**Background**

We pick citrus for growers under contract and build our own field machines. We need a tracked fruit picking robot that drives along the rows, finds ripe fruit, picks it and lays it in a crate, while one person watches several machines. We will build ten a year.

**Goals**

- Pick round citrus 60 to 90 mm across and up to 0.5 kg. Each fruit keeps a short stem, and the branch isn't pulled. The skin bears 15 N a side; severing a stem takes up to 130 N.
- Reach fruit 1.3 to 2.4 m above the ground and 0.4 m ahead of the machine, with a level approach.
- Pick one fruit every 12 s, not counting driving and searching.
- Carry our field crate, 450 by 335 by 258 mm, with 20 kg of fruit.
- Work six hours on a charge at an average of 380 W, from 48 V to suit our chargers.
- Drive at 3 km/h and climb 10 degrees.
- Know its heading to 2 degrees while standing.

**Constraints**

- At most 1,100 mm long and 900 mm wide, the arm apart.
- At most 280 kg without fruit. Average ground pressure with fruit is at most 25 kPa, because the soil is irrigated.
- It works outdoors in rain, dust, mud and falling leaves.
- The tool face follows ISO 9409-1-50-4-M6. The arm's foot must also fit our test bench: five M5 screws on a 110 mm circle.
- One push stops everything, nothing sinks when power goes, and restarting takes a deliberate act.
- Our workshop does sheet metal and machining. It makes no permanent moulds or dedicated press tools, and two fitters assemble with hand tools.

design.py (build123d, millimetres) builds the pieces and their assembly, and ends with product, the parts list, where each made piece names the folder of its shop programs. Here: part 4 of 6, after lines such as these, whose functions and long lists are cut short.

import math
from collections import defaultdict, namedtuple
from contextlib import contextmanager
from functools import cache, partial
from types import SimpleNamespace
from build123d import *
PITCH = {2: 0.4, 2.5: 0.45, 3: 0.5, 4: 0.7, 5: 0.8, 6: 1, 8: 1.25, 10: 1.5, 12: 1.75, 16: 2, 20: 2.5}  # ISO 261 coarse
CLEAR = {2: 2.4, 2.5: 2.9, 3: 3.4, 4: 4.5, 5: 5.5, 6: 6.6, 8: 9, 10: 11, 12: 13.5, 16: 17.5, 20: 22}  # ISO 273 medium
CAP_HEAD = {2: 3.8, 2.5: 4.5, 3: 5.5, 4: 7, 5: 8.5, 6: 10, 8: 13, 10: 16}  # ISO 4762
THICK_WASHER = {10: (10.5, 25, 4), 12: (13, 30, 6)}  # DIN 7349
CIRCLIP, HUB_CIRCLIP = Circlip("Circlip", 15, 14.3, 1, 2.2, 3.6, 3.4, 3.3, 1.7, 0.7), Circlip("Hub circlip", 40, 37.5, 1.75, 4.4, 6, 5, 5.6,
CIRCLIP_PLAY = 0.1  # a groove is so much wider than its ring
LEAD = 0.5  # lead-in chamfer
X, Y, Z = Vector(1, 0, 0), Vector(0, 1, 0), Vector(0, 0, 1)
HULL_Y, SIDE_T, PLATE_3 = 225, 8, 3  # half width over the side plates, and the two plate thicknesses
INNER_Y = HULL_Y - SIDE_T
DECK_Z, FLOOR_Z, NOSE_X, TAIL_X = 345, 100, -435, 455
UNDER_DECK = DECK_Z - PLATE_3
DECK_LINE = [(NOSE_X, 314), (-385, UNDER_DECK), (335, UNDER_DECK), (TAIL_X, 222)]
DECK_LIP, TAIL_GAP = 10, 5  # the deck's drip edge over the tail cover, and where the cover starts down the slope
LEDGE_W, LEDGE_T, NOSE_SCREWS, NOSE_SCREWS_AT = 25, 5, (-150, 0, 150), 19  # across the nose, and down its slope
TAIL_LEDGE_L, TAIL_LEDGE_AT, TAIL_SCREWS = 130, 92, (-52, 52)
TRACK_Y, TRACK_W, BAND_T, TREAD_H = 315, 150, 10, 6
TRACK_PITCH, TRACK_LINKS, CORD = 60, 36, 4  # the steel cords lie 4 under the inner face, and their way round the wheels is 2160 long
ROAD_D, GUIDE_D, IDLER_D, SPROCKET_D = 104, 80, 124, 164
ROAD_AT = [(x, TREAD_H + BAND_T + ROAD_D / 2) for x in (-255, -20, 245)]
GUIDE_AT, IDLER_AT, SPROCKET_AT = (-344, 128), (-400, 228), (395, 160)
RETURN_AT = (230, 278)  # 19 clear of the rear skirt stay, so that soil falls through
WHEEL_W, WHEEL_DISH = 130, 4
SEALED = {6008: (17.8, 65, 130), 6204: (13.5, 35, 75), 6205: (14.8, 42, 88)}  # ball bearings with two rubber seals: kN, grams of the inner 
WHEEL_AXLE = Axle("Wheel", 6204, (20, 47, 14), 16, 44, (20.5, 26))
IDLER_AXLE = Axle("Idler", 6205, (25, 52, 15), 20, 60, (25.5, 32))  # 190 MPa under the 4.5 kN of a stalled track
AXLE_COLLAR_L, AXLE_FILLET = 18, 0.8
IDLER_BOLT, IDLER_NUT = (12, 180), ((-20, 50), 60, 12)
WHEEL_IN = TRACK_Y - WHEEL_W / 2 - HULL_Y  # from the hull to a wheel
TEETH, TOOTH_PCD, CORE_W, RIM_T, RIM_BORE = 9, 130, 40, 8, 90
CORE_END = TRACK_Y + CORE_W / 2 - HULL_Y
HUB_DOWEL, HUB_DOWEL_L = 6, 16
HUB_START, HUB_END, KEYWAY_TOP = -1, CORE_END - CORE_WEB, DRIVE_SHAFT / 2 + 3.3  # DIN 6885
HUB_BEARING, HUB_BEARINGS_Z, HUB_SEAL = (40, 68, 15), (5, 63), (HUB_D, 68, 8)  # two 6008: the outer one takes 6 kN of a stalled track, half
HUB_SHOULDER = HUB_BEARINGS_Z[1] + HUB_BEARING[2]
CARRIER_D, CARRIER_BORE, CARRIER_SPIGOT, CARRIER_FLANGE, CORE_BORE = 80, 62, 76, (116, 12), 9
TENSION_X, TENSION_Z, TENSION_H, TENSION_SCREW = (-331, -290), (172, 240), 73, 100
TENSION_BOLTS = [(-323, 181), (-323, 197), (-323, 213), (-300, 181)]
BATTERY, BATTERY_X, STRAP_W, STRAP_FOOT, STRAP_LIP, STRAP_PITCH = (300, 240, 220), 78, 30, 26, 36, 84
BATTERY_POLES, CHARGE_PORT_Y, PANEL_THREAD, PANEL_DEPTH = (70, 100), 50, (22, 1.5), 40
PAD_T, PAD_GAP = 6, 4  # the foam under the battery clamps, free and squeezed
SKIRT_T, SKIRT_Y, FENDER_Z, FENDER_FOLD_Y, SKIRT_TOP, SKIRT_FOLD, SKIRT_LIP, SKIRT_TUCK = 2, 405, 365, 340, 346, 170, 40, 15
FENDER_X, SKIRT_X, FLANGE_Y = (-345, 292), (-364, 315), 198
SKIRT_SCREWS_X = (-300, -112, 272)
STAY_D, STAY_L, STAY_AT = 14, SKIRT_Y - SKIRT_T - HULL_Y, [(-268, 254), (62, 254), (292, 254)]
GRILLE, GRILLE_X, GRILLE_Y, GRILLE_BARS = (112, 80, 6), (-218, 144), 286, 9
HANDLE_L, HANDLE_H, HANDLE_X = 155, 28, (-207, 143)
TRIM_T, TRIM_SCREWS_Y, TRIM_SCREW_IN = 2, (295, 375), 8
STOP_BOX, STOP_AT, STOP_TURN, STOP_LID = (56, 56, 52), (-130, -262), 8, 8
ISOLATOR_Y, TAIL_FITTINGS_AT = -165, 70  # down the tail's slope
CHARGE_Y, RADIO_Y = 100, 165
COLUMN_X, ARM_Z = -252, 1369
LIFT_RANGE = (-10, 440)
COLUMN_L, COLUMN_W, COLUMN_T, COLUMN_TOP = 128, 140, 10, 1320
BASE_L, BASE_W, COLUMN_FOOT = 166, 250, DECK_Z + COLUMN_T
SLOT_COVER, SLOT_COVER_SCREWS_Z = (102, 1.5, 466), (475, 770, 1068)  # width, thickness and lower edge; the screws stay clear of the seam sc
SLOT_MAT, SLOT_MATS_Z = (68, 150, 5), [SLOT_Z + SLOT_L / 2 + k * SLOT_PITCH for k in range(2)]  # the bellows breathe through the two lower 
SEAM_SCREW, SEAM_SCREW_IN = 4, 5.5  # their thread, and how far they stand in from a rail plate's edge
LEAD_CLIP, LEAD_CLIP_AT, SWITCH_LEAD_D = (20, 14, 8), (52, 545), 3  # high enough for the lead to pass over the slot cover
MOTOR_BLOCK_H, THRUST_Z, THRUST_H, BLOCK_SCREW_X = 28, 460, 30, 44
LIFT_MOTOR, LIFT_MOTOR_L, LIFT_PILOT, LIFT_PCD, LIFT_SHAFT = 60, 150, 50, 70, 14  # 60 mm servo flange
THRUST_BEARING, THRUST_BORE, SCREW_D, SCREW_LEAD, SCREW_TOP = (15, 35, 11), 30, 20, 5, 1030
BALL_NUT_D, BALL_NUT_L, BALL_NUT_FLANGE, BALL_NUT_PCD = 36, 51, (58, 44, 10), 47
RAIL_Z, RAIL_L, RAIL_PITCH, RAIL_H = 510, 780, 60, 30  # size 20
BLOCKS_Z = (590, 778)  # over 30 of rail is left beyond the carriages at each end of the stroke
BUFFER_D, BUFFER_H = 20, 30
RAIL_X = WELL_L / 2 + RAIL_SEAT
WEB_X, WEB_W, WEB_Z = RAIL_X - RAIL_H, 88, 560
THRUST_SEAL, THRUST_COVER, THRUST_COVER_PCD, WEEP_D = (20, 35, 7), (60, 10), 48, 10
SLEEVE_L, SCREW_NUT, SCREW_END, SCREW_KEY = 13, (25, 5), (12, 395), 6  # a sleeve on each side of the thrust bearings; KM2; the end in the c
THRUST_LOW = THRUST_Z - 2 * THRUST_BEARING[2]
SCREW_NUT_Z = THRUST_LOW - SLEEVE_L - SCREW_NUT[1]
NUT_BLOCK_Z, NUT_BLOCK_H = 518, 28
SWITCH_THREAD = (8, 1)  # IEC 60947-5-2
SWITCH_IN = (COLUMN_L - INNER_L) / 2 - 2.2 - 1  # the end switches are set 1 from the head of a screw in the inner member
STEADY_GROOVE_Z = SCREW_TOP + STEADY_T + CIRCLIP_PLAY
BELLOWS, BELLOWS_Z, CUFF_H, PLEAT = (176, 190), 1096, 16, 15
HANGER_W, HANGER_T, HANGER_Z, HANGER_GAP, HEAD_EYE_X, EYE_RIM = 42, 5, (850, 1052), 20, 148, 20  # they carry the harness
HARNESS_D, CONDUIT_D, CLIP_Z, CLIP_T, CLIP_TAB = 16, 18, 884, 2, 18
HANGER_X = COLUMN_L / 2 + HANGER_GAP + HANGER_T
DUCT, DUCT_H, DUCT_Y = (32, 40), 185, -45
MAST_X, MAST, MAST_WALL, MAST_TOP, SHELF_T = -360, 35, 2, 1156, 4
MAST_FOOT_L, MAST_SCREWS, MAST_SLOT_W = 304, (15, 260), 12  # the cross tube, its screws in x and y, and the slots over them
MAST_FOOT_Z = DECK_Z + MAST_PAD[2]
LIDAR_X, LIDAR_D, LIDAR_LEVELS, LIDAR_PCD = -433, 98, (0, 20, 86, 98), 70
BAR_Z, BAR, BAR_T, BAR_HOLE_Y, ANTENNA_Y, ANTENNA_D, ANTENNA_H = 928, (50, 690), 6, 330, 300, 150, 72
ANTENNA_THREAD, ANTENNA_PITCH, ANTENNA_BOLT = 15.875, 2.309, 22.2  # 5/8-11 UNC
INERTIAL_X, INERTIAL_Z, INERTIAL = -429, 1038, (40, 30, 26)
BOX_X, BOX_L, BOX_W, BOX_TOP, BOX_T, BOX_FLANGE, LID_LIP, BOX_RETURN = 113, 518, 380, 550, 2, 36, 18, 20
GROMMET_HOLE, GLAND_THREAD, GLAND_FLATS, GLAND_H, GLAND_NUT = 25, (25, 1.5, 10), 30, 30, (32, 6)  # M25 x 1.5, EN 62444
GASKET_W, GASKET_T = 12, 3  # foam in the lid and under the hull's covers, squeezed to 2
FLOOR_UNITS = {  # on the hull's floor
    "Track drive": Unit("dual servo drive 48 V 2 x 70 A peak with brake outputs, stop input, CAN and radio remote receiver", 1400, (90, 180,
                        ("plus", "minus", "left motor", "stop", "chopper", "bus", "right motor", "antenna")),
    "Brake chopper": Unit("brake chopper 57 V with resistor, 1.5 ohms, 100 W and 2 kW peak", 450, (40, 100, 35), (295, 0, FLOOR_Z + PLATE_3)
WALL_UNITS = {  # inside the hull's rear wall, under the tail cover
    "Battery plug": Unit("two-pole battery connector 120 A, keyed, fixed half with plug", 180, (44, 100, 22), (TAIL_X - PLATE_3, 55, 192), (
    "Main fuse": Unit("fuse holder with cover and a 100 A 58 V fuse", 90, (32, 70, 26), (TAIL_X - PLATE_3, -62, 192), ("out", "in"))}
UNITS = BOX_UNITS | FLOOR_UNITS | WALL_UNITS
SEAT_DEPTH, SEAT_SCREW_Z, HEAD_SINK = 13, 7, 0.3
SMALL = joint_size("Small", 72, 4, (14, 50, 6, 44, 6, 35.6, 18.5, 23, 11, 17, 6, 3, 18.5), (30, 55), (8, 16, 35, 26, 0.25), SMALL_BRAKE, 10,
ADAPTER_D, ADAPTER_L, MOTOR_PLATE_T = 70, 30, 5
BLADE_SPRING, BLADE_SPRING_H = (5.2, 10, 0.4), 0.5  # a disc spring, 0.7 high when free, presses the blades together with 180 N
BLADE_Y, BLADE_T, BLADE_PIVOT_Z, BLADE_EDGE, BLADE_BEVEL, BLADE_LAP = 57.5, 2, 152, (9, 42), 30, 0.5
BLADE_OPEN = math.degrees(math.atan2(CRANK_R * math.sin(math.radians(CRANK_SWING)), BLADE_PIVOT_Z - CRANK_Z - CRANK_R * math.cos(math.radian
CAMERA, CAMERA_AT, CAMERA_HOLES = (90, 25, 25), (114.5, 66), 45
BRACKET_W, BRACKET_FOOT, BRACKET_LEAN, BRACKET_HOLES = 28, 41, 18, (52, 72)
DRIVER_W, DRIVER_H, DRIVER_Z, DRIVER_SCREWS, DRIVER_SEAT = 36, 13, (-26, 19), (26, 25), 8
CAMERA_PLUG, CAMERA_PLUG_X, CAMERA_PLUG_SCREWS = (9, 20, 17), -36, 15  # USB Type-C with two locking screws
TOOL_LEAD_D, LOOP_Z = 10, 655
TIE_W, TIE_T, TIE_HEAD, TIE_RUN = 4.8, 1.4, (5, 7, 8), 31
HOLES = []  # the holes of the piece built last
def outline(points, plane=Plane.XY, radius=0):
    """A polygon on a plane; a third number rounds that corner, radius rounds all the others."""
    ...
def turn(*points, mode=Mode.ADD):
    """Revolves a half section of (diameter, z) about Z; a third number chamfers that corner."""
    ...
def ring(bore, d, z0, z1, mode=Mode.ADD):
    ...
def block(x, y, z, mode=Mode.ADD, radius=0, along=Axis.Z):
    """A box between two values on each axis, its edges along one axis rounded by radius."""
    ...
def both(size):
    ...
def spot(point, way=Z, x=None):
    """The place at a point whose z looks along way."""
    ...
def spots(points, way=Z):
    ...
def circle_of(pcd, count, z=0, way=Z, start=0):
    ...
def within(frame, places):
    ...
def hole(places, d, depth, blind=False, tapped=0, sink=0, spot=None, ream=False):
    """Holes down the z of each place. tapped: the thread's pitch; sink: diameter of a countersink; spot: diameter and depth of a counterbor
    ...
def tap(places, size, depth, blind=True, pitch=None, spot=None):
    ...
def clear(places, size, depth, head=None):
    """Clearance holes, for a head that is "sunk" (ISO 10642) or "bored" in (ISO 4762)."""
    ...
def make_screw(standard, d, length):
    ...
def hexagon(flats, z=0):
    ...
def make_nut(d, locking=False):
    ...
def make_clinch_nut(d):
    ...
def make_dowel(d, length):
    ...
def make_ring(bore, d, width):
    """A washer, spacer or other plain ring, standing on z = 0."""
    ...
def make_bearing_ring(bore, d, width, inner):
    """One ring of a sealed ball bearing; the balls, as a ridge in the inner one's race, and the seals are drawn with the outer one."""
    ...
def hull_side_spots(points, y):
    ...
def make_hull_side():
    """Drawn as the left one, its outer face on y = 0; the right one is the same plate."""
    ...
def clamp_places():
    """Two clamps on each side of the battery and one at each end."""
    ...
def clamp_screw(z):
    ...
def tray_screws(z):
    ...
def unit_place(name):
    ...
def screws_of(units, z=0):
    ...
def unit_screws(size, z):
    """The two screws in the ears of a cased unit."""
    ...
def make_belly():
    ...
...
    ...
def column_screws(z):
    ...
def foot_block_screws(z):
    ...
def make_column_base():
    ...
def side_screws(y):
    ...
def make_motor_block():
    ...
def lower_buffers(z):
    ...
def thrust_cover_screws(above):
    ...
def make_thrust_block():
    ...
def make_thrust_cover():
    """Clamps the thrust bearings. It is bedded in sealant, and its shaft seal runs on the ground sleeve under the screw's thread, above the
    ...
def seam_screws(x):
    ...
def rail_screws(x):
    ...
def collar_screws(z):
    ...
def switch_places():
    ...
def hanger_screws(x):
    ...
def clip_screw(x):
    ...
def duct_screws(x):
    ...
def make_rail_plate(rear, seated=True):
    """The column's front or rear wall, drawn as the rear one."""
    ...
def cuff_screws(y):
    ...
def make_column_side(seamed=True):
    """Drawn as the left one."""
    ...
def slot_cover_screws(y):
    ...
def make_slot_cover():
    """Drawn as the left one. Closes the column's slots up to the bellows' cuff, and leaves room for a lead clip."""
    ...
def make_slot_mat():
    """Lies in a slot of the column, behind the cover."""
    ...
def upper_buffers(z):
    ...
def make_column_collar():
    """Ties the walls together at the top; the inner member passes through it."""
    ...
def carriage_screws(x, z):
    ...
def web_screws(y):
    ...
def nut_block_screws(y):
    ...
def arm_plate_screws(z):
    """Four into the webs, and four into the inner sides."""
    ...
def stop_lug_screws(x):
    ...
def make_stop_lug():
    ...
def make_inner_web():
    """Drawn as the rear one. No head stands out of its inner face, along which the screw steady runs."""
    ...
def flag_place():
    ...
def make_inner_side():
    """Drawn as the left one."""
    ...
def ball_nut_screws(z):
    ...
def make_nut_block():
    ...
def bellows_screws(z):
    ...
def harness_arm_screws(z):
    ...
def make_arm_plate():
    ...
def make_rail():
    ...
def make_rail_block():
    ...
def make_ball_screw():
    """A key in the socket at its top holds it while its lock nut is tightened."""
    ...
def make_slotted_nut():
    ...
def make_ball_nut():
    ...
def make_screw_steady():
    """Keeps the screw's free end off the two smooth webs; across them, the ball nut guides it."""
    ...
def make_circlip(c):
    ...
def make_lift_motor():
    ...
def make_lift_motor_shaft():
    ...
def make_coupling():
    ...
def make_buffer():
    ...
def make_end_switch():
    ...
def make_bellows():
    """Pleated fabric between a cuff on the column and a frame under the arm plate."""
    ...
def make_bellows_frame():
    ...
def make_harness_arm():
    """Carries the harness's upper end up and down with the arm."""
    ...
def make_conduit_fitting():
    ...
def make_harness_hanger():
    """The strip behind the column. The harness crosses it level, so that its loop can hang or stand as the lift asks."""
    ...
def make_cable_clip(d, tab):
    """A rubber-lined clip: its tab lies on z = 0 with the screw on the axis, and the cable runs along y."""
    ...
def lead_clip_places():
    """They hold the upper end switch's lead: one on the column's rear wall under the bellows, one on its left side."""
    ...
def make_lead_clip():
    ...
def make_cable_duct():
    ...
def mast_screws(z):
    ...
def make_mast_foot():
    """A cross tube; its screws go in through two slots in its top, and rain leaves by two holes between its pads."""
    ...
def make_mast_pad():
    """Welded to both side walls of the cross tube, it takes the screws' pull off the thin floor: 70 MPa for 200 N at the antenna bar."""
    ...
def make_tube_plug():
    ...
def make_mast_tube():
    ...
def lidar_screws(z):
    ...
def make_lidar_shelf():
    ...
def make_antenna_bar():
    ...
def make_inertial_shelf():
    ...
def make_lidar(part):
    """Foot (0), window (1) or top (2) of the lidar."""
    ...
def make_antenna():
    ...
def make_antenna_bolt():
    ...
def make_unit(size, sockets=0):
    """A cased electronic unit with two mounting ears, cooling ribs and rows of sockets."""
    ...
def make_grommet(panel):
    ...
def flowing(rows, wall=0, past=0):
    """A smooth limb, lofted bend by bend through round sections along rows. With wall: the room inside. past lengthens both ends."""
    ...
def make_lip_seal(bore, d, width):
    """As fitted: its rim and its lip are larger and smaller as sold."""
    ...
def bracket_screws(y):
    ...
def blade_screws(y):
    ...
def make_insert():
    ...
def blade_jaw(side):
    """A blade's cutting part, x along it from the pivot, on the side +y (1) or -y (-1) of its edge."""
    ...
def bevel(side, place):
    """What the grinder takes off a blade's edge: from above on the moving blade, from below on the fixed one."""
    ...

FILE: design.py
def make_fixed_blade(ground=True):
    with BuildPart() as blade:
        with BuildSketch():
            Circle(8)
            add(Rot(0, 0, -BLADE_OPEN) * outline(blade_jaw(-1)))
            add(outline([(-35, -14, 3), (-22, -14, 3), (0, -7), (0, 7), (-22, 14, 3), (-35, 14, 3)]))
        extrude(amount=BLADE_T)
        hole([Pos(0, 0, BLADE_T)], 4.1, BLADE_T)
        clear(spots([(p.position.Z - BLADE_PIVOT_Z, p.position.X, BLADE_T) for p in blade_screws(0)]), 3, BLADE_T, "sunk")
        if ground:
            bevel(-1, Rot(0, 0, -BLADE_OPEN))
    return blade.part


def make_blade_pivot():
    with BuildPart() as screw:
        turn((0, -8), (4, -8, 0.4), (4, 0), (5, 0), (5, BLADE_T + BLADE_SPRING_H), (9, BLADE_T + BLADE_SPRING_H), (9, BLADE_T + 4, LEAD), (0, BLADE_T + 4))
        extrude(hexagon(3, BLADE_T + 4), -2.5, mode=Mode.SUBTRACT)
    return screw.part


def make_blade_spring():
    """As pressed."""
    bore, d, t = BLADE_SPRING
    with BuildPart() as spring:
        turn((d, 0), (d, t), (bore, BLADE_SPRING_H), (bore, BLADE_SPRING_H - t))
    return spring.part


def camera_screws(z):
    return spots([(x, CAMERA_AT[0], z) for x in both(CAMERA_HOLES)], -Z)


def driver_screws(y):
    return spots([(x, y, sum(DRIVER_Z) / 2 + z) for x in both(DRIVER_SCREWS[0]) for z in both(DRIVER_SCREWS[1])], Y)


def camera_plug_screws(z):
    return spots([(CAMERA_PLUG_X, CAMERA_AT[0] + y, z) for y in both(CAMERA_PLUG_SCREWS)], -Z)


def make_camera_bracket():
    (y, z), foot, top = CAMERA_AT, BRACKET_FOOT, CAMERA_AT[0] + 13.5
    with BuildPart() as bracket:
        extrude(outline([(foot, 1), (foot, 24, 3), (top, 24 + BRACKET_LEAN, 3), (top, 44 + BRACKET_LEAN), (foot - 3.5, 44), (foot - 3.5, ADAPTER_L), (30, ADAPTER_L), (30, 1)], Plane.YZ), BRACKET_W / 2, both=True)
        block(both(DRIVER_W), (foot - 6, foot), DRIVER_Z, radius=3, along=Axis.Y)
        ring(0, SMALL.d + 3, DRIVER_Z[0], 1, Mode.SUBTRACT)
        ring(0, ADAPTER_D, 0, ADAPTER_L + 1, Mode.SUBTRACT)
        block(both(CAMERA_HOLES + 13), (y - 12, top - 0.5), (z - 9, z), radius=4)
        with Locations(camera_screws(z - 9)):
            Hole(CLEAR[3] / 2, 9)
        with Locations(spots([(BRACKET_W / 2, up, 34 + BRACKET_LEAN * (up - foot) / (top - foot)) for up in BRACKET_HOLES], X)):
            Hole(2)  # for cable ties
        with Locations(bracket_screws(foot)):
            CounterSinkHole(CLEAR[4] / 2, 4.48, 8, 90)
        with Locations(driver_screws(foot)):
            CounterBoreHole(1.6, 2, 4, 11)  # for heat-set inserts
    return bracket.part


def make_camera():
    (l, h, deep), (y, z) = CAMERA, CAMERA_AT
    with BuildPart() as camera:
        block(both(l), (y - h / 2, y + h / 2), (z, z + deep), radius=h / 2 - 0.5)
        with Locations([(x, y, z + deep) for x in (-32, -17, 8, 32)]):
            Hole(4, 0.6)  # lenses
        tap(camera_screws(z), 3, 4)
        tap(camera_plug_screws(z), 2, 4)
    return camera.part


def make_camera_plug():
    (w, h, l), (y, z) = CAMERA_PLUG, CAMERA_AT
    with BuildPart() as plug:
        block([CAMERA_PLUG_X + x for x in both(w)], [y + up for up in both(h)], (z - l, z), radius=3)
        clear(camera_plug_screws(z - l), 2, l)
    return plug.part


def make_tool_driver(plug):
    top = BRACKET_FOOT + DRIVER_H
    with BuildPart() as case:
        if plug:
            block(both(16), (top, top + 10), (-22, 21), radius=2)
        else:
            block(both(DRIVER_W), (BRACKET_FOOT, top), DRIVER_Z, radius=3, along=Axis.Y)
            hole(driver_screws(top), CLEAR[3], DRIVER_H, spot=(CAP_HEAD[3] + 1, DRIVER_H - DRIVER_SEAT))
    return case.part


@cache
def tie_band(tie, gap):
    """The slice of a link under its tie, larger all round by gap."""
    return flowing(tie.rows, -gap) & Solid.make_cylinder(56, TIE_W, Plane(tie.at, z_dir=tie.way))


def tie_spot(tie, side, out=0):
    """On a tie's band: z runs along the link, and x points outward."""
    middle, side = Vector(tie.at) + Vector(tie.way).normalized() * TIE_W / 2, Vector(side).normalized()
    reach = max((point - middle).dot(side) for point, _ in tie_band(tie, TIE_T).find_intersection_points(Axis(middle, side)))
    return spot(middle + side * (reach + out), tie.way, side)


def tie_eye(tie):
    return tie_spot(tie, tie.eye, TOOL_LEAD_D / 2 + 0.4)


def make_cable_tie(tie):
    """A band that lies round a link, with one turn round the outside lead."""
    with BuildPart() as band:
        add(tie_band(tie, TIE_T))
        with Locations(tie_eye(tie)):
            Cylinder(TOOL_LEAD_D / 2 + TIE_T, TIE_W - 0.2)
            Cylinder(TOOL_LEAD_D / 2 + 0.1, TIE_W, mode=Mode.SUBTRACT)
        with Locations(tie_spot(tie, tie.head, 1.5)):
            Box(*TIE_HEAD)
        add(flowing(tie.rows, -0.1), mode=Mode.SUBTRACT)
    return band.part


# ================================================================ the list of pieces, their places and their order
SHAPES, PIECES, PLACES, BODIES = {}, {}, defaultdict(list), defaultdict(list)
JOINS, JOINTS, COUPLES, DRIVES, STOPS, LOOPS, SLINGS, CABLES, WHEELS, ORDER = ([] for _ in range(10))
OPEN = [ORDER]
BODIES["chassis"] = []
STEEL, SHEET, ALLOY, NYLON = "mild steel S235", "steel DC01", "aluminium 6061-T6", "PA12"
STRONG_STEEL, STRONG_ALLOY = "structural steel S355", "aluminium 7075-T6"
WHITE, BLACK, SILVER = "white paint", "black paint", "aluminium"


def made(name, material, finish, make, *sizes, **more):
    if name not in SHAPES:
        SHAPES[name] = make(*sizes)
        PIECES[name] = {"folder": name.lower().replace(" ", "_"), "material": material, "finish": finish, **more}
    return name


def bought(name, sold_as, grams, material, finish, make, *sizes, threads=(), **more):
    """A bought piece; the holes tapped while it is built are listed as its threads."""
    if name not in SHAPES:
        HOLES.clear()
        SHAPES[name] = make(*sizes)
        threads = [*threads, *({"male": False, "d": h.d, "pitch": h.tapped, "from": list(h.place.position), "to": list((h.place * Pos(0, 0, -h.depth)).position)} for h in HOLES if h.tapped)]
        facts = {"bought": sold_as, "grams": grams, "material": material, "finish": finish, "threads": threads, **more}
        PIECES[name] = {key: value for key, value in facts.items() if value}
    return name


def standard(name, sold_as, make, *sizes, finish=None):
    return bought(name, sold_as, 0, None, finish, make, *sizes)


def way_of(place, way=Z):
    return Vector(way).transform(Plane(place).reverse_transform, is_direction=True)


def copy_at(name, place, body):
    PLACES[name].append(place)
    BODIES[body].append(f"{name}-{len(PLACES[name])}")
    return BODIES[body][-1]


def step(copies, way, travel):
    OPEN[-1].append({"put": copies, "from": [round(v, 5) for v in way], "travel": travel})


def put(name, places, body="chassis", way=Z, travel=60, join=None):
    """Places one copy, or a list of them, each coming in along way of its own frame. join: (other copy, how)."""
    copies, ways = [], defaultdict(list)
    for place in places if isinstance(places, list) else [places]:
        copies.append(copy_at(name, place, body))
        ways[tuple(round(v, 5) + 0 for v in way_of(place, way))].append(copies[-1])
    for direction, alike in ways.items():
        step(alike, direction, travel)
    JOINS.extend([copy, *join] for copy in copies if join)
    return copies if isinstance(places, list) else copies[0]


def put_unit(parts, place, way=Z, travel=60):
    """The parts of one bought unit, (name, body) or (name, body, own place), put in one step."""
    copies = [copy_at(name, own[0] if own else place, body) for name, body, *own in parts]
    step(copies, way_of(place, way), travel)
    return copies


def by_path(*moves):
    """The last step comes in by several straight moves, given from its place outward."""
    OPEN[-1][-1] = {"put": OPEN[-1][-1]["put"], "path": [list(move) for move in moves]}


def in_place(how):
    OPEN[-1][-1] = {"put": OPEN[-1][-1]["put"], "in_place": how}


@contextmanager
def group(name, way, travel):
    """What is put inside is built on the bench first, and then goes in as one."""
    OPEN.append([])
    yield
    steps = OPEN.pop()
    OPEN[-1].append({"group": name, "steps": steps})
    step([f"@{name}"], way, travel)


def screws(kind, d, length, places, body="chassis", travel=0, dry=False, grade="", finish="zinc steel"):
    """They go in with medium thread lock; dry are those with a lock nut and those in plastics."""
    sold = {"Cap": "ISO4762", "Button": "ISO7380", "Sunk": "ISO10642", "Link": "ISO10642", "Hexagon": "ISO4017", "Set": "ISO4026"}[kind]
    name = f"{kind} screw M{d}x{length}" + ", thread lock" * (not dry)
    return put(standard(name, f"{sold} M{d}x{length} {grade}".strip(), make_screw, sold, d, length, finish=WHITE if kind == "Link" else finish), places, body, travel=travel or length + 2)


def nuts(d, places, body="chassis", travel=30):
    return put(standard(f"Nut M{d}", f"ISO4032 M{d}", make_nut, d, finish="zinc steel"), places, body, travel=travel)


def lock_nuts(d, places, body="chassis", travel=10):
    return put(standard(f"Lock nut M{d}", f"ISO10511 M{d}", make_nut, d, True, finish="zinc steel"), places, body, travel=travel)


def clinch_nuts(d, places, sheet):
    return put(standard(f"Clinch nut M{d}", f"CLINCH M{d}", make_clinch_nut, d, finish="zinc steel"), places, travel=5, join=(sheet, "press"))


def dowels(d, length, places, body, piece, way=Z, travel=60):
    return put(standard(f"Dowel {d}x{length}", f"ISO2338 {d}x{length}", make_dowel, d, length), places, body, way, travel, (piece, "press"))


def inserts(places, body, piece):
    put(standard("Threaded insert", "INSERT M3x4", make_insert), places, body, travel=10, join=(piece, "press"))  # the knurled inserts are melted in with a hot tip


def circlip(groove, body, shaft, c=CIRCLIP):
    """groove: the place of its lower flank."""
    name = bought(c.name, f"shaft circlip DIN 471 {c.d} x {c.t}, groove {c.groove} x {c.t + CIRCLIP_PLAY:g}", c.grams, "spring steel", "blackened steel", make_circlip, c, flexible=True)
    put(name, groove * Pos(0, 0, CIRCLIP_PLAY / 2), body, travel=10, join=(shaft, "snap"))


def shaft_seal(name, sizes, grams, place, body, seat, kind="", way=Z):
    put(bought(name, "shaft seal {} x {} x {}".format(*sizes) + kind, grams, "rubber NBR", "black rubber", make_lip_seal, *sizes), place, body, way, join=(seat, "press"))


def behind(places, thickness):
    """The same places on the far face of a sheet, looking the other way."""
    return [p * spot((0, 0, -thickness), -Z) for p in places]


def bearing_ring(number, sizes, inner):
    name = f"Bearing {number} {'inner' if inner else 'outer'} ring"
    if number not in SEALED:
        return standard(name, f"BEARING {number}", make_bearing_ring, *sizes, inner)
    rating, inner_grams, outer_grams = SEALED[number]
    sold = "deep groove ball bearing {}-2RS, {} x {} x {}, {} kN".format(number, *sizes, rating)
    return bought(name, sold, inner_grams if inner else outer_grams, "bearing steel", "ground steel", make_bearing_ring, *sizes, inner)


def ball_bearing(number, sizes, place, inner, outer, way=Z, travel=60):
    """inner, outer: the body of each ring, and the copy that it is pressed onto or into."""
    names = [bearing_ring(number, sizes, side) for side in (True, False)]
    rings = put_unit([(names[0], inner[0]), (names[1], outer[0])], place, way, travel)
    JOINS.extend([copy, seat[1], "press"] for copy, seat in zip(rings, (inner, outer)) if seat[1])
    return rings


def joint(name, kind, on, moves, place, span=None, **more):
    JOINTS.append({"name": name, "type": kind, "on": on, "moves": moves, "at": list(place.position), "axis": list(way_of(place)), **({"range": list(span)} if span else {}), **more})


def cable(d, finish, *runs):
    """runs: (body, frame, corners in that frame). Each corner is rounded as widely as its neighbours allow."""
    bodies, points = zip(*[(body, (frame * Pos(p)).position) for body, frame, part in runs for p in part])
    legs = [b - a for a, b in zip(points, points[1:])]
    turns = [0, *(math.tan(math.radians(a.get_angle(b)) / 2) for a, b in zip(legs, legs[1:])), 0]
    room = [leg.length / max(a + b, 1e-6) for leg, a, b in zip(legs, turns, turns[1:])]
    through = [(bodies[0], points[0], legs[0])]
    for k, (a, b) in enumerate(zip(legs, legs[1:]), 1):
        back = turns[k] * min(room[k - 1:k + 1])
        for point, leg in ((points[k] - a.normalized() * back, a), (points[k] + b.normalized() * back, b)):
            if min((point - through[-1][1]).length, (point - points[-1]).length) > 0.5:
                through.append((bodies[k], point, leg))
    through.append((bodies[-1], points[-1], legs[-1]))
    CABLES.append({"d": d, "finish": finish, "through": [[body, list(point), list(leg.normalized())] for body, point, leg in through]})


def thread(male, d, z0, z1, pitch=None):
    return [{"male": male, "d": d, "pitch": pitch or PITCH[d], "from": [0, 0, z0], "to": [0, 0, z1]}]


def copies(name):
    return [place * SHAPES[name] for place in PLACES[name]]


def side_frame(hand, at=(0, 0)):
    """On the hull's left (1) or right (-1) face, z outward."""
    return spot((at[0], -hand * HULL_Y, at[1]), Y * -hand, X)


def from_above(hand, x):
    """The last step comes down in the middle of the open hull, passes under the bearers, and goes out to the side."""
    by_path((0, hand * 120, 0), (BATTERY_X - x, 0, 0), (0, 0, DECK_Z))


def thick_washer(d, place):
    """Gives the place of the head that bears on it."""
    put(bought(f"Thick washer M{d}", f"thick washer DIN 7349 M{d}", {10: 13, 12: 27}[d], "steel", "zinc steel", make_ring, *THICK_WASHER[d]), place, travel=10)
    return place * Pos(0, 0, THICK_WASHER[d][2])


def panel_fitting(name, sold_as, grams, finish, place, panel, *sizes):
    d, pitch = PANEL_THREAD
    put(bought(name, sold_as, grams, "PA6", finish, make_panel_fitting, *sizes, threads=thread(True, d, 0, -14, pitch)), place)
    put(bought("Panel nut", f"lock nut M{d} x {pitch}", 16, "brass", "nickel", make_panel_nut, threads=thread(False, d, -PLATE_3, -PLATE_3 - 5, pitch)), place * Pos(0, 0, PLATE_3 - panel), way=-Z)


def radio_antenna(place, panel):
    panel_fitting("Radio antenna", "stub antenna 2.4 GHz with lead, panel mount", 60, "black plastic", place, panel, 40, (24, 34))


def cased_unit(name, travel):
    unit = UNITS[name]
    put(bought(name, unit.sold_as, unit.grams, "aluminium" if name not in WALL_UNITS else "PC", "dark grey paint", make_unit, unit.size, len(unit.sockets)), unit_place(name), travel=travel)


def fit_wheel(label, hand, at, name, d, axle=WHEEL_AXLE):
    frame, width = side_frame(hand, at), axle.bearing[2]
    put(made(f"{axle.name} axle", "steel C45", "zinc steel", make_axle, axle), frame, travel=20)
    inside, first, end = frame * spot((0, 0, -SIDE_T), -Z, X), WHEEL_IN + WHEEL_DISH, WHEEL_IN + WHEEL_W - WHEEL_DISH
    if axle == IDLER_AXLE:
        put(made("Idler nut", STRONG_STEEL, "zinc steel", make_idler_nut), inside)
        from_above(hand, at[0])
    else:
        for fit in (lambda: thick_washer(10, inside), lambda: screws("Hexagon", 10, 25, inside * Pos(0, 0, THICK_WASHER[10][2]))):
            fit()
            if at in (GUIDE_AT, RETURN_AT):
                from_above(hand, at[0])
    with group(label, way_of(frame), 150):
        wheel = put(made(name, ALLOY, BLACK, make_wheel, d, axle), frame * Pos(0, 0, TRACK_Y - HULL_Y), label)
        ball_bearing(axle.number, axle.bearing, frame * Pos(0, 0, first), ("chassis", None), (label, wheel), -Z, 25)
        put(made(f"{axle.name} spacer", STEEL if axle == WHEEL_AXLE else "steel C45", "zinc steel", make_wheel_spacer, axle), frame * Pos(0, 0, first + width), travel=120)
        ball_bearing(axle.number, axle.bearing, frame * Pos(0, 0, end - width), ("chassis", None), (label, wheel), Z, 25)
    if axle == IDLER_AXLE:
        screws("Hexagon", *IDLER_BOLT, thick_washer(IDLER_BOLT[0], frame * Pos(0, 0, end)), grade="10.9")
    else:
        put(bought("Large washer M10", "large washer ISO 7093 M10", 12, "steel", "zinc steel", make_ring, 10.5, 30, 2.5), frame * Pos(0, 0, end), travel=10)
        screws("Hexagon", 10, 25, frame * Pos(0, 0, end + 2.5))
    joint(label, "hinge", "chassis", label, spot(frame.position - Y * hand * (TRACK_Y - HULL_Y), -Y))
    return wheel


def fit_running_gear(side, hand):
    frame, body = side_frame(hand, SPROCKET_AT), f"{side} sprocket"
    sold = "servo gearmotor 48 V 1000 W with encoder, brake and right-angle planetary gearbox, 70 N m at 120 rpm"
    with group(f"{side} spindle", way_of(frame), 40):
        carrier = put(made("Bearing carrier", ALLOY, "black aluminium", make_bearing_carrier), frame)
        rings = [(bearing_ring(6008, HUB_BEARING, True), body), (bearing_ring(6008, HUB_BEARING, False), "chassis")]
        outboard = put_unit(rings, frame * Pos(0, 0, HUB_BEARINGS_Z[1]), travel=30)
        shaft_seal("Hub seal", HUB_SEAL, 20, frame * Pos(0, 0, HUB_SHOULDER + HUB_SEAL[2] + 1), "chassis", carrier, " with dust lip")
        hub = put(made("Sprocket hub", "steel C45", "blackened steel", make_sprocket_hub), frame, body, travel=100, join=(outboard[0], "press"))
        inboard = put_unit(rings, frame * Pos(0, 0, HUB_BEARINGS_Z[0]), -Z, 30)
        JOINS.extend([[outboard[1], carrier, "press"], [inboard[0], hub, "press"]])
        circlip(frame * Pos(0, 0, HUB_GROOVE_Z), body, hub, HUB_CIRCLIP)
        dowels(HUB_DOWEL, HUB_DOWEL_L, within(frame, hub_dowels(HUB_END - HUB_DOWEL_L / 2)), body, hub)
    motor = put_unit([(bought("Track gearmotor", sold, 8200, "aluminium and steel", "black paint", make_gearmotor_case), "chassis"),
                      (bought("Track gearmotor shaft", sold, 800, "steel", "bright steel", make_gearmotor_shaft), body)], frame * Pos(0, 0, -SIDE_T))
    by_path((0, hand * 124, 0), (-210, 0, 0), (0, 0, 260))
    screws("Cap", 8, 35, within(frame, gearbox_screws(CARRIER_FLANGE[1])))
    with group(body, way_of(frame), 130):
        core = put(made("Sprocket core", ALLOY, BLACK, make_sprocket_core), frame, body)
        rims = put(made("Sprocket rim", STEEL, BLACK, make_sprocket_rim), [frame * Pos(0, 0, CORE_END), frame * spot((0, 0, CORE_END - CORE_W), -Z, X)], body)
        screws("Button", 6, 20, within(frame, tooth_screws(RIM_T)), body)
        put(bought("Core plug", f"ribbed push-in plug for a {CORE_BORE} mm hole", 0.3, "polyethylene", "black plastic", make_core_plug), frame * Pos(0, 0, CORE_END), body, travel=10, join=(core, "press"))
    screws("Button", 5, 25, within(frame, hub_screws(CORE_END)), body)
    joint(body, "hinge", "chassis", body, spot(frame.position - Y * hand * (TRACK_Y - HULL_Y), -Y))
    DRIVES.append({"joint": body, "by": motor, "rated": 70, "peak": 180, "speed": 720, "brake": True})
    wheels = {f"{side} road wheel {k + 1}": (at, "Road wheel", ROAD_D) for k, at in enumerate(ROAD_AT)}
    wheels |= {f"{side} guide wheel": (GUIDE_AT, "Guide wheel", GUIDE_D), f"{side} return roller": (RETURN_AT, "Guide wheel", GUIDE_D), f"{side} idler": (IDLER_AT, "Idler", IDLER_D, IDLER_AXLE)}
    rollers = {label: fit_wheel(label, hand, *wheel) for label, wheel in wheels.items()}
    track = put(bought("Rubber track", f"rubber track belt {TRACK_W} x {TRACK_PITCH} x {TRACK_LINKS}, steel cords", 6500, "rubber NR", "black rubber", make_track), spot((0, -hand * TRACK_Y, 0), -Y, X))
    in_place("wound")  # with the idler at the back of its slot the track has 53 of slack: it is hooked over the other wheels, and over the idler last
    plate = side_frame(hand)
    put(made(f"{side.title()} tension block", ALLOY, BLACK, make_tension_block, hand), plate)
    screws("Cap", 6, 80, within(plate, spots([(x, hand * z, TENSION_H) for x, z in TENSION_BOLTS])))
    push = plate * spot((TENSION_X[1], hand * IDLER_AT[1], AXLE_COLLAR_L - 7), X, Y)
    nuts(10, push)
    screws("Hexagon", 10, TENSION_SCREW, push * Pos(0, 0, IDLER_AT[0] + IDLER_AXLE.collar / 2 + TENSION_SCREW - TENSION_X[1]), dry=True)
    put(made("Skirt stay", ALLOY, BLACK, make_post, STAY_D, STAY_L), [side_frame(hand, at) for at in STAY_AT])
    for at in STAY_AT:
        screws("Button", 6, 16, side_frame(hand, at) * spot((0, 0, -SIDE_T), -Z))
        from_above(hand, at[0])
    COUPLES.extend({"follows": label, "drive": body, "between": [roller, rims[0]], "belt": track} for label, roller in rollers.items())
    WHEELS.extend([label, roller] for label, roller in list(rollers.items())[:3])


def fit_skirt(side, hand):
    def sided(places):
        """The left skirt's places, on this side."""
        flip = lambda v: Vector(v.X, hand * v.Y, v.Z)
        return [spot(flip(p.position), flip(way_of(p)), flip(way_of(p, X))) for p in places]

    def trim(name, finish, grams, make, *sizes):
        put(bought(f"{side.title()} {name}", f"push-on edge trim for 2 mm sheet, {finish}, cut to length", grams, "rubber EPDM", finish, *((make, *sizes) if hand > 0 else (mirrored, make, *sizes))), Location(), join=(skirt, "glue"))
        in_place("wound")  # it is pushed on by hand over a bead of contact adhesive, length by length along the edge

    with group(f"{side} skirt", Z, 260):
        skirt = put(made(f"{side.title()} skirt", SHEET, WHITE, make_left_skirt if hand > 0 else make_right_skirt), Location())
        trim("skirt trim", "#b0202c rubber", 70, make_left_skirt_trim)
        trim("front fender trim", "black rubber", 20, make_left_fender_trim, 0)
        trim("rear fender trim", "black rubber", 20, make_left_fender_trim, 1)
        through = trim_screws(0, TRIM_T) + trim_screws(1, TRIM_T)
        screws("Button", 4, 12, sided(through), dry=True)
        lock_nuts(4, sided(behind(through, SKIRT_T + 2 * TRIM_T)))
        clinch_nuts(3, sided(behind([p for x in GRILLE_X for p in grille_screws(x, FENDER_Z)], SKIRT_T)), skirt)
        put(made("Fender grille", NYLON, "black plastic", make_grille), sided([Pos(x, -GRILLE_Y, FENDER_Z) for x in GRILLE_X]))
        screws("Sunk", 3, 10, sided([p for x in GRILLE_X for p in grille_screws(x, FENDER_Z + GRILLE[2])]))
        put(bought("Handle", f"bar handle {HANDLE_L}, M6", 110, "aluminium", "#2a2a34 paint", make_handle), sided([handle_place(x) for x in HANDLE_X]))
        screws("Button", 6, 12, sided([p for x in HANDLE_X for p in within(handle_place(x), handle_screws(-SKIRT_T))]))
        station = sided([STOP_PLACE])[0]
        sold, top = "emergency stop button station, two break contacts", station * Pos(0, 0, STOP_BOX[2])
        put_unit([(bought("Emergency stop box", sold, 160, "PC", "light grey plastic", make_stop_box), "chassis"), (bought("Emergency stop collar", sold, 10, "PC", "yellow plastic", make_stop_button, False), "chassis", top),
                  (bought("Emergency stop button", sold, 15, "PC", "red plastic", make_stop_button, True), "chassis", top)], station)
        screws("Button", 4, 10, within(station, stop_screws(-SKIRT_T)), dry=True)
    OPEN[-1][-1].update({"from": [0, -hand, 0], "travel": 240})
    screws("Button", 6, 12, sided([Pos(x, -FLANGE_Y - 11, DECK_Z + SKIRT_T) for x in SKIRT_SCREWS_X]))
    screws("Button", 6, 12, sided(hull_side_spots(STAY_AT, -SKIRT_Y)))


def hull_gasket(cover, *edges):
    name = bought("Hull gasket", f"self-adhesive closed-cell EPDM foam strip {GASKET_W} x {GASKET_T}, cut to length", 2, "foam", "black rubber", make_hull_gasket)
    put(name, list(edges), way=-Z, travel=30, join=(cover, "glue"))


def fit_chassis():
    belly = put(made("Hull belly", STEEL, BLACK, make_belly), Location())
    clinch_nuts(6, tray_screws(FLOOR_Z + PLATE_3), belly)
    sides = [put(made("Hull side", STRONG_STEEL, BLACK, make_hull_side), Pos(0, y), way=way, join=(belly, "weld")) for y, way in ((-HULL_Y, -Y), (INNER_Y, Y))]  # MIG fillets
    for name, make in (("Column bearer", make_column_bearer), ("Rear bearer", make_rear_bearer)):
        copy = put(made(name, STEEL, BLACK, make), Location())
        JOINS.extend([copy, side, "weld"] for side in sides)
    nose = put(made("Nose ledge", STEEL, BLACK, make_ledge, 2 * INNER_Y, NOSE_SCREWS), NOSE_LEDGE)
    for side, place in zip(sides, TAIL_LEDGES):
        JOINS.append([nose, side, "weld"])
        put(made("Tail ledge", STEEL, BLACK, make_ledge, TAIL_LEDGE_L, TAIL_SCREWS), place, join=(side, "weld"))
    for side, hand in (("left", 1), ("right", -1)):
        fit_running_gear(side, hand)
    for name, travel in zip(WALL_UNITS | FLOOR_UNITS, (100, 100, 250, 140)):
        cased_unit(name, travel)
        screws("Button", 4, 12, behind(screws_of([name]), PLATE_3), dry=True)
        lock_nuts(4, screws_of([name], PLATE_3), travel=travel)
    with group("battery tray", -Z, 260):  # with the robot on ramps
        put(made("Battery tray", STEEL, BLACK, make_battery_tray), Location())
        sold = "lithium iron phosphate battery 48 V 50 Ah, 15 cells, with protection board, thermistor and a charging port with 25 A fuse"
        put(bought("Battery", sold, 23000, "steel case, cells", "blue paint", make_battery), Pos(BATTERY_X, 0, FLOOR_Z))
        for k, place in enumerate(clamp_places(), 1):
            with group(f"battery clamp {k}", Z, 240):
                clamp = put(made("Battery clamp", SHEET, "zinc steel", make_battery_clamp), place)
                put(bought("Battery pad", f"self-adhesive EPDM foam pad {STRAP_W} x {STRAP_W} x {PAD_T}", 1, "foam", "black rubber", make_battery_pad), place, way=-Z, travel=10, join=(clamp, "glue"))
        screws("Button", 5, 14, behind([p * clamp_screw(0) for p in clamp_places()], PLATE_3), dry=True)
        lock_nuts(5, [p * clamp_screw(SKIRT_T) for p in clamp_places()])
    screws("Button", 6, 12, behind(tray_screws(FLOOR_Z), PLATE_3))
    with group("deck", Z, 120):
        deck = put(made("Deck", STEEL, WHITE, make_deck), Location())
        hull_gasket(deck, slope_end(*DECK_LINE[1::-1]), Pos(DECK_LINE[2][0] + DECK_LIP, 0, UNDER_DECK))
    screws("Button", 5, 10, nose_screws())
    for side, hand in (("left", 1), ("right", -1)):
        fit_skirt(side, hand)


def fit_tail_cover():
    with group("tail cover", X, 200):
        cover = put(made("Tail cover", STEEL, WHITE, make_tail_cover), tail_spot(0, 0))
        hull_gasket(cover, slope_end(*DECK_LINE[2:]))
        panel_fitting("Main isolator", "battery isolator switch 48 V 100 A, panel mount", 90, "black plastic", tail_spot(ISOLATOR_Y), PLATE_3, 40)
        panel_fitting("Charging socket", "charging socket 48 V 20 A with cap, panel mount", 60, "black plastic", tail_spot(CHARGE_Y), PLATE_3, 40, (28, 18))
        radio_antenna(tail_spot(RADIO_Y), PLATE_3)
    screws("Button", 5, 10, tail_screws())


COLUMN = Pos(COLUMN_X, 0)

def fit_lift():
    halves, moving = [COLUMN, COLUMN * Rot(0, 0, 180)], "carriage"
    buffer = bought("Lift buffer", f"rubber buffer {BUFFER_D} x {BUFFER_H}, M6 stud", 18, "rubber NR", "black rubber", make_buffer, threads=thread(True, 6, 0, -9))
    rail_set, screw_set = f"profile rail and carriage 20, standard, {RAIL_L} long, 17.8 kN", f"ball screw and nut {SCREW_D} x {SCREW_LEAD}, thread {SCREW_TOP - THRUST_Z - SLEEVE_L} long, 15.2 kN"
    servo = "servo motor 48 V 400 W, 1.27 N m, 3000 rpm, absolute encoder, power-off brake 1.3 N m"
    sleeve = bought("Screw sleeve", f"hardened and ground inner ring IR {THRUST_BEARING[0]} x {THRUST_SEAL[0]} x {SLEEVE_L}", 14, "bearing steel", "ground steel", make_ring, THRUST_BEARING[0], THRUST_SEAL[0], SLEEVE_L)
    lugs = []
    with group("lift", Z, 200):
        thrust = put(made("Thrust block", ALLOY, SILVER, make_thrust_block), COLUMN)
        for k in range(2):
            ball_bearing(6202, THRUST_BEARING, COLUMN * Pos(0, 0, THRUST_LOW + k * THRUST_BEARING[2]), ("ball screw", None), ("chassis", thrust))
        cover = put(made("Thrust cover", ALLOY, SILVER, make_thrust_cover), COLUMN)
        screws("Button", 4, 20, within(COLUMN, thrust_cover_screws(THRUST_COVER[1])))
        shaft_seal("Thrust seal", THRUST_SEAL, 10, COLUMN * Pos(0, 0, THRUST_Z + THRUST_COVER[1]), "chassis", cover, " with dust lip")
        put(sleeve, COLUMN * Pos(0, 0, THRUST_Z), "ball screw")  # with sealant in its bore
        low = put(buffer, within(COLUMN, lower_buffers(THRUST_Z)))
        with group("ball screw", Z, 90):
            screw, nut = put_unit([(bought("Ball screw", screw_set, 1400, "bearing steel", "blackened steel", make_ball_screw, threads=thread(True, THRUST_BEARING[0], SCREW_NUT_Z - 2, SCREW_NUT_Z + SCREW_NUT[1] + 2, 1)), "ball screw"),
                                   (bought("Ball nut", screw_set, 338, "bearing steel", "grey steel", make_ball_nut), moving)], COLUMN)
            put(made("Nut block", ALLOY, SILVER, make_nut_block), COLUMN, moving, travel=540)
            screws("Cap", 6, 20, within(COLUMN, ball_nut_screws(NUT_BLOCK_Z - BALL_NUT_FLANGE[2])), moving)
            put(made("Screw steady", "acetal (POM)", "black plastic", make_screw_steady), COLUMN, "ball screw")
            circlip(COLUMN * Pos(0, 0, STEADY_GROOVE_Z), "ball screw", screw)
        put(sleeve, COLUMN * Pos(0, 0, THRUST_LOW - SLEEVE_L), "ball screw", -Z)  # it brings the lock nut out under the block, where a hook spanner takes it
        put(bought("Screw lock nut, thread lock", "lock nut KM2 M15 x 1", 10, "steel", "blackened steel", make_slotted_nut, threads=thread(False, THRUST_BEARING[0], 0, SCREW_NUT[1], 1)), COLUMN * Pos(0, 0, SCREW_NUT_Z), "ball screw", -Z)
        coupling = put(bought("Lift coupling", f"jaw coupling 34 x 50 with clamp hubs, bores 12 and {LIFT_SHAFT}", 95, "aluminium", SILVER, make_coupling), COLUMN * Pos(0, 0, COLUMN_FOOT + 10), "ball screw", -Z, join=(screw, "clamp"))
        for k, half in enumerate(halves):
            with group(f"guide {k + 1}", way_of(half, X), 80):
                put(made(*(("Rear rail plate", ALLOY, SILVER, make_rail_plate, True) if k == 0 else ("Front rail plate", ALLOY, SILVER, make_rail_plate, False))), half)
                put(bought("Lift rail", rail_set, 1720, "bearing steel", "ground steel", make_rail), half, way=-X)
                screws("Cap", 5, 16, within(half, rail_screws(RAIL_X - 9)))
                for z in BLOCKS_Z:
                    put(bought("Lift rail block", rail_set, 300, "bearing steel", "ground steel", make_rail_block), half * Pos(0, 0, z), moving, travel=RAIL_L)
                put(made("Inner web", ALLOY, BLACK, make_inner_web), half, moving, -X)
                screws("Cap", 5, 10, within(half, [p for z in BLOCKS_Z for p in carriage_screws(WEB_X - COLUMN_T + 5.2, z)]), moving, 18)
                lugs.append(put(made("Stop lug", ALLOY, SILVER, make_stop_lug), half, moving, Y))
                screws("Sunk", 5, 20, within(half, stop_lug_screws(WEB_X - COLUMN_T + HEAD_SINK)), moving)
        with group("motor block", -Z, 60):
            put(made("Motor block", ALLOY, SILVER, make_motor_block), COLUMN)
            put(made("Column base", ALLOY, SILVER, make_column_base), COLUMN, way=-Z)
            screws("Sunk", 8, 25, within(COLUMN, foot_block_screws(DECK_Z)))
        motor = put_unit([(bought("Lift motor", servo, 1730, "aluminium and steel", "black paint", make_lift_motor), "chassis"), (bought("Lift motor shaft", servo, 70, "steel", "bright steel", make_lift_motor_shaft), "ball screw")], COLUMN * Pos(0, 0, COLUMN_FOOT), -Z)
        JOINS.append([coupling, motor[1], "clamp"])  # each hub is clamped on its shaft on the bench, and the two plug together in the motor block
        screws("Cap", 5, 16, within(COLUMN, circle_of(LIFT_PCD, 4, COLUMN_FOOT - 7, -Z, 45)))
        side = put(made("Inner side", ALLOY, SILVER, make_inner_side), halves[0], moving, -Y)
        with group("flagged side", Y, 60):
            put("Inner side", halves[1], moving)
            screws("Button", 4, 8, halves[1] * flag_place(), moving)  # what the end switches sense
        screws("Sunk", 5, 20, [p for half in halves for p in within(half, nut_block_screws(WEB_W / 2 + COLUMN_T))], moving)
        screws("Button", 5, 20, [p for half in halves for p in within(half, web_screws(WEB_W / 2 + COLUMN_T))], moving)  # left slack, and tightened through the slots once the column is closed
        put(made("Column side", ALLOY, SILVER, make_column_side), halves, way=-Y)
        screws("Sunk", 5, 20, within(COLUMN, side_screws(COLUMN_W / 2)))
        screws("Sunk", SEAM_SCREW, 20, [p for half in halves for p in within(half, seam_screws(COLUMN_L / 2))])
        put(bought("Lift end switch", "inductive proximity switch M8 x 1, 24 V, 2 mm range, with nut", 20, "brass", "nickel", make_end_switch, threads=thread(True, SWITCH_THREAD[0], 0, -SWITCH_IN, SWITCH_THREAD[1])), within(COLUMN, switch_places()))
        with group("collar", Z, 100):
            put(made("Column collar", ALLOY, SILVER, make_column_collar), COLUMN)
            high = put(buffer, within(COLUMN, upper_buffers(COLUMN_TOP)))
        screws("Sunk", 5, 20, within(COLUMN, collar_screws(COLUMN_TOP + COLUMN_T)))
        sold = f"pleated bellows {BELLOWS[0]} x {BELLOWS[1]}, coated fabric, 250 to 720 long, with end frame"
        bellows = put(bought("Lift bellows", sold, 650, "fabric", "black fabric", make_bellows), COLUMN)
        in_place("opened")  # it is drawn over the column from above
        put(bought("Bellows frame", sold, 130, "aluminium", BLACK, make_bellows_frame), COLUMN, moving, join=(bellows, "glue"))
        screws("Button", 4, 10, [p for half in halves for p in within(half, cuff_screws(COLUMN_W / 2 + 2))])
        put(made("Arm plate", ALLOY, SILVER, make_arm_plate), COLUMN, moving)
        screws("Sunk", 6, 20, within(COLUMN, arm_plate_screws(ARM_Z)[4:]), moving)
        screws("Cap", 6, 20, within(COLUMN, arm_plate_screws(ARM_Z)[:4]), moving)
        screws("Sunk", 4, 16, within(COLUMN, bellows_screws(ARM_Z)), moving)
        with group("harness arm", Z, 60):
            put(made("Harness arm", STEEL, BLACK, make_harness_arm), COLUMN, moving)
            eye, (d, pitch) = COLUMN * spot((HEAD_EYE_X, 0, ARM_Z), -Z), PANEL_THREAD
            put(bought("Conduit fitting", f"conduit fitting M{d} x {pitch} for {CONDUIT_D} mm conduit, with strain relief", 12, "PA6", "black plastic", make_conduit_fitting, threads=thread(True, d, 0, -10, pitch)), eye, moving)
            put("Panel nut", eye, moving, -Z)
        screws("Button", 4, 10, within(COLUMN, harness_arm_screws(ARM_Z + PLATE_3)), moving)
        put(bought("Hanger spacer", f"spacer sleeve 5.3 x 14 x {HANGER_GAP}", 7, "aluminium", SILVER, make_ring, 5.3, 14, HANGER_GAP), within(COLUMN, hanger_screws(COLUMN_L / 2)))
        put(made("Harness hanger", STEEL, BLACK, make_harness_hanger), COLUMN, way=X)
        screws("Button", 5, 35, within(COLUMN, hanger_screws(HANGER_X)))
        put(bought("Harness clip", f"rubber-lined steel clip for {CONDUIT_D} mm conduit, one M5 screw", 10, "steel", "black rubber", make_cable_clip, CONDUIT_D, CLIP_TAB), COLUMN * clip_screw(HANGER_X))
        screws("Button", 5, 8, COLUMN * clip_screw(HANGER_X + CLIP_T))
        put(bought("Cable duct", f"cable duct {DUCT[0]} x {DUCT[1]}, cut to length", 70, "PVC", "black plastic", make_cable_duct), COLUMN, way=X)
        screws("Button", 4, 10, within(COLUMN, duct_screws(COLUMN_L / 2 + 2)))
        for k, half in enumerate(halves, 1):
            with group(f"slot cover {k}", way_of(half, -Y), 60):
                cover = put(made("Slot cover", "aluminium 5052-H32", SILVER, make_slot_cover), half)
                mat = bought("Slot mat", "open-cell filter mat G3, {} x {} x {}, with a self-adhesive rim".format(*SLOT_MAT), 2, "foam", "light grey fabric", make_slot_mat)
                put(mat, [half * Pos(0, 0, z) for z in SLOT_MATS_Z], way=Y, travel=10, join=(cover, "glue"))
        screws("Button", 4, 10, [p for half in halves for p in within(half, slot_cover_screws(COLUMN_W / 2 + SLOT_COVER[1]))])
        for place, wall in zip(within(COLUMN, lead_clip_places()), ("Rear rail plate-1", "Column side-1")):
            put(bought("Lead clip", f"self-adhesive clip for a {SWITCH_LEAD_D} mm lead", 1, "PA6", "black plastic", make_lead_clip), place, travel=10, join=(wall, "glue"))
    screws("Cap", 6, 20, column_screws(COLUMN_FOOT))
    joint("lift", "slide", "chassis", moving, COLUMN * Pos(0, 0, BLOCKS_Z[0]), LIFT_RANGE)
    joint("ball screw", "hinge", "chassis", "ball screw", COLUMN * Pos(0, 0, THRUST_Z))
    COUPLES.append({"follows": "ball screw", "drive": "lift", "ratio": -360 / SCREW_LEAD, "between": [screw, nut], "unit": True})
    DRIVES.append({"joint": "lift", "by": motor, "rated": 1200, "peak": 3000, "speed": 100, "brake": True})
    STOPS.extend([{"joint": "lift", "at": LIFT_RANGE[0], "between": [side, low[0]]}, {"joint": "lift", "at": LIFT_RANGE[1], "between": [lugs[0], high[0]]}])
    SLINGS.append([bellows, "chassis", moving])


MAST_AT, BOX = Pos(MAST_X, 0), Pos(BOX_X, 0)


def grommets(places, name="Grommet", panel=BOX_T):
    put(bought(name, f"push-in rubber grommet with a tapered lead, {GROMMET_HOLE} mm hole, 19 mm bore, {panel} mm panel", 3, "rubber", "black rubber", make_grommet, panel, flexible=True), places, way=-Z, travel=10)


def fit_mast():
    with group("mast", -X, 150):
        tube = put(made("Mast tube", STEEL, WHITE, make_mast_tube), MAST_AT)
        put(made("Antenna bar", STRONG_STEEL, WHITE, make_antenna_bar), MAST_AT, travel=240, join=(tube, "weld"))
        for name, make, way, travel in (("Mast foot", make_mast_foot, -Z, 30), ("Lidar shelf", make_lidar_shelf, Z, 30), ("Inertial shelf", make_inertial_shelf, -X, 30)):
            put(made(name, STEEL, WHITE, make), MAST_AT, way=way, travel=travel, join=(tube, "weld"))  # TIG fillets
        put(made("Mast pad", STEEL, WHITE, make_mast_pad), [MAST_AT * Pos(0, y, DECK_Z) for y in both(MAST_SCREWS[1])], way=-Z, travel=10, join=("Mast foot-1", "weld"))
        plug = bought("Tube plug", f"tube end plug or cap, plug for tube {MAST} x {MAST} x 1-2.5", 6.3, "polyethylene", "white plastic", make_tube_plug)
        put(plug, [MAST_AT * spot((0, y, MAST_FOOT_Z + MAST / 2), Y * y, X) for y in both(MAST_FOOT_L)], join=("Mast foot-1", "press"))
        lidar, sold = Pos(LIDAR_X, 0, MAST_TOP + SHELF_T), "16-line lidar 12 V 11 W, 360 degrees, 0.4 to 100 m"
        put_unit([(bought(f"Lidar {name}", sold, grams, material, finish, make_lidar, k), "chassis")
                  for k, (name, grams, material, finish) in enumerate((("foot", 500, "aluminium", "grey paint"), ("window", 350, "PC", "black plastic"), ("top", 140, "aluminium", "grey paint")))], lidar)
        screws("Button", 4, 12, within(lidar, lidar_screws(-SHELF_T)))
        ends = [MAST_AT * Pos(0, y, BAR_Z + BAR_T) for y in both(2 * ANTENNA_Y)]
        put(bought("Satellite antenna", "survey antenna 150, 5/8-11 thread, TNC", 380, "ASA", "white plastic", make_antenna, threads=thread(False, ANTENNA_THREAD, 0, 20, ANTENNA_PITCH)), ends)
        put(bought("Antenna bolt", "hexagon bolt 5/8-11 x 7/8", 60, "stainless steel 304", "stainless steel", make_antenna_bolt, threads=thread(True, ANTENNA_THREAD, 0, -ANTENNA_BOLT, ANTENNA_PITCH)),
            behind(ends, BAR_T), travel=25)
        shelf = Pos(INERTIAL_X, 0, INERTIAL_Z + SHELF_T)
        put(bought("Inertial sensor", "inertial measurement unit 12 V 1 W", 60, "aluminium", "black paint", make_unit, INERTIAL), shelf, travel=40)
        screws("Button", 4, 8, within(shelf, unit_screws(INERTIAL, PLATE_3)))
    screws("Cap", 6, 20, mast_screws(MAST_FOOT_Z + MAST_WALL), travel=MAST + 22)
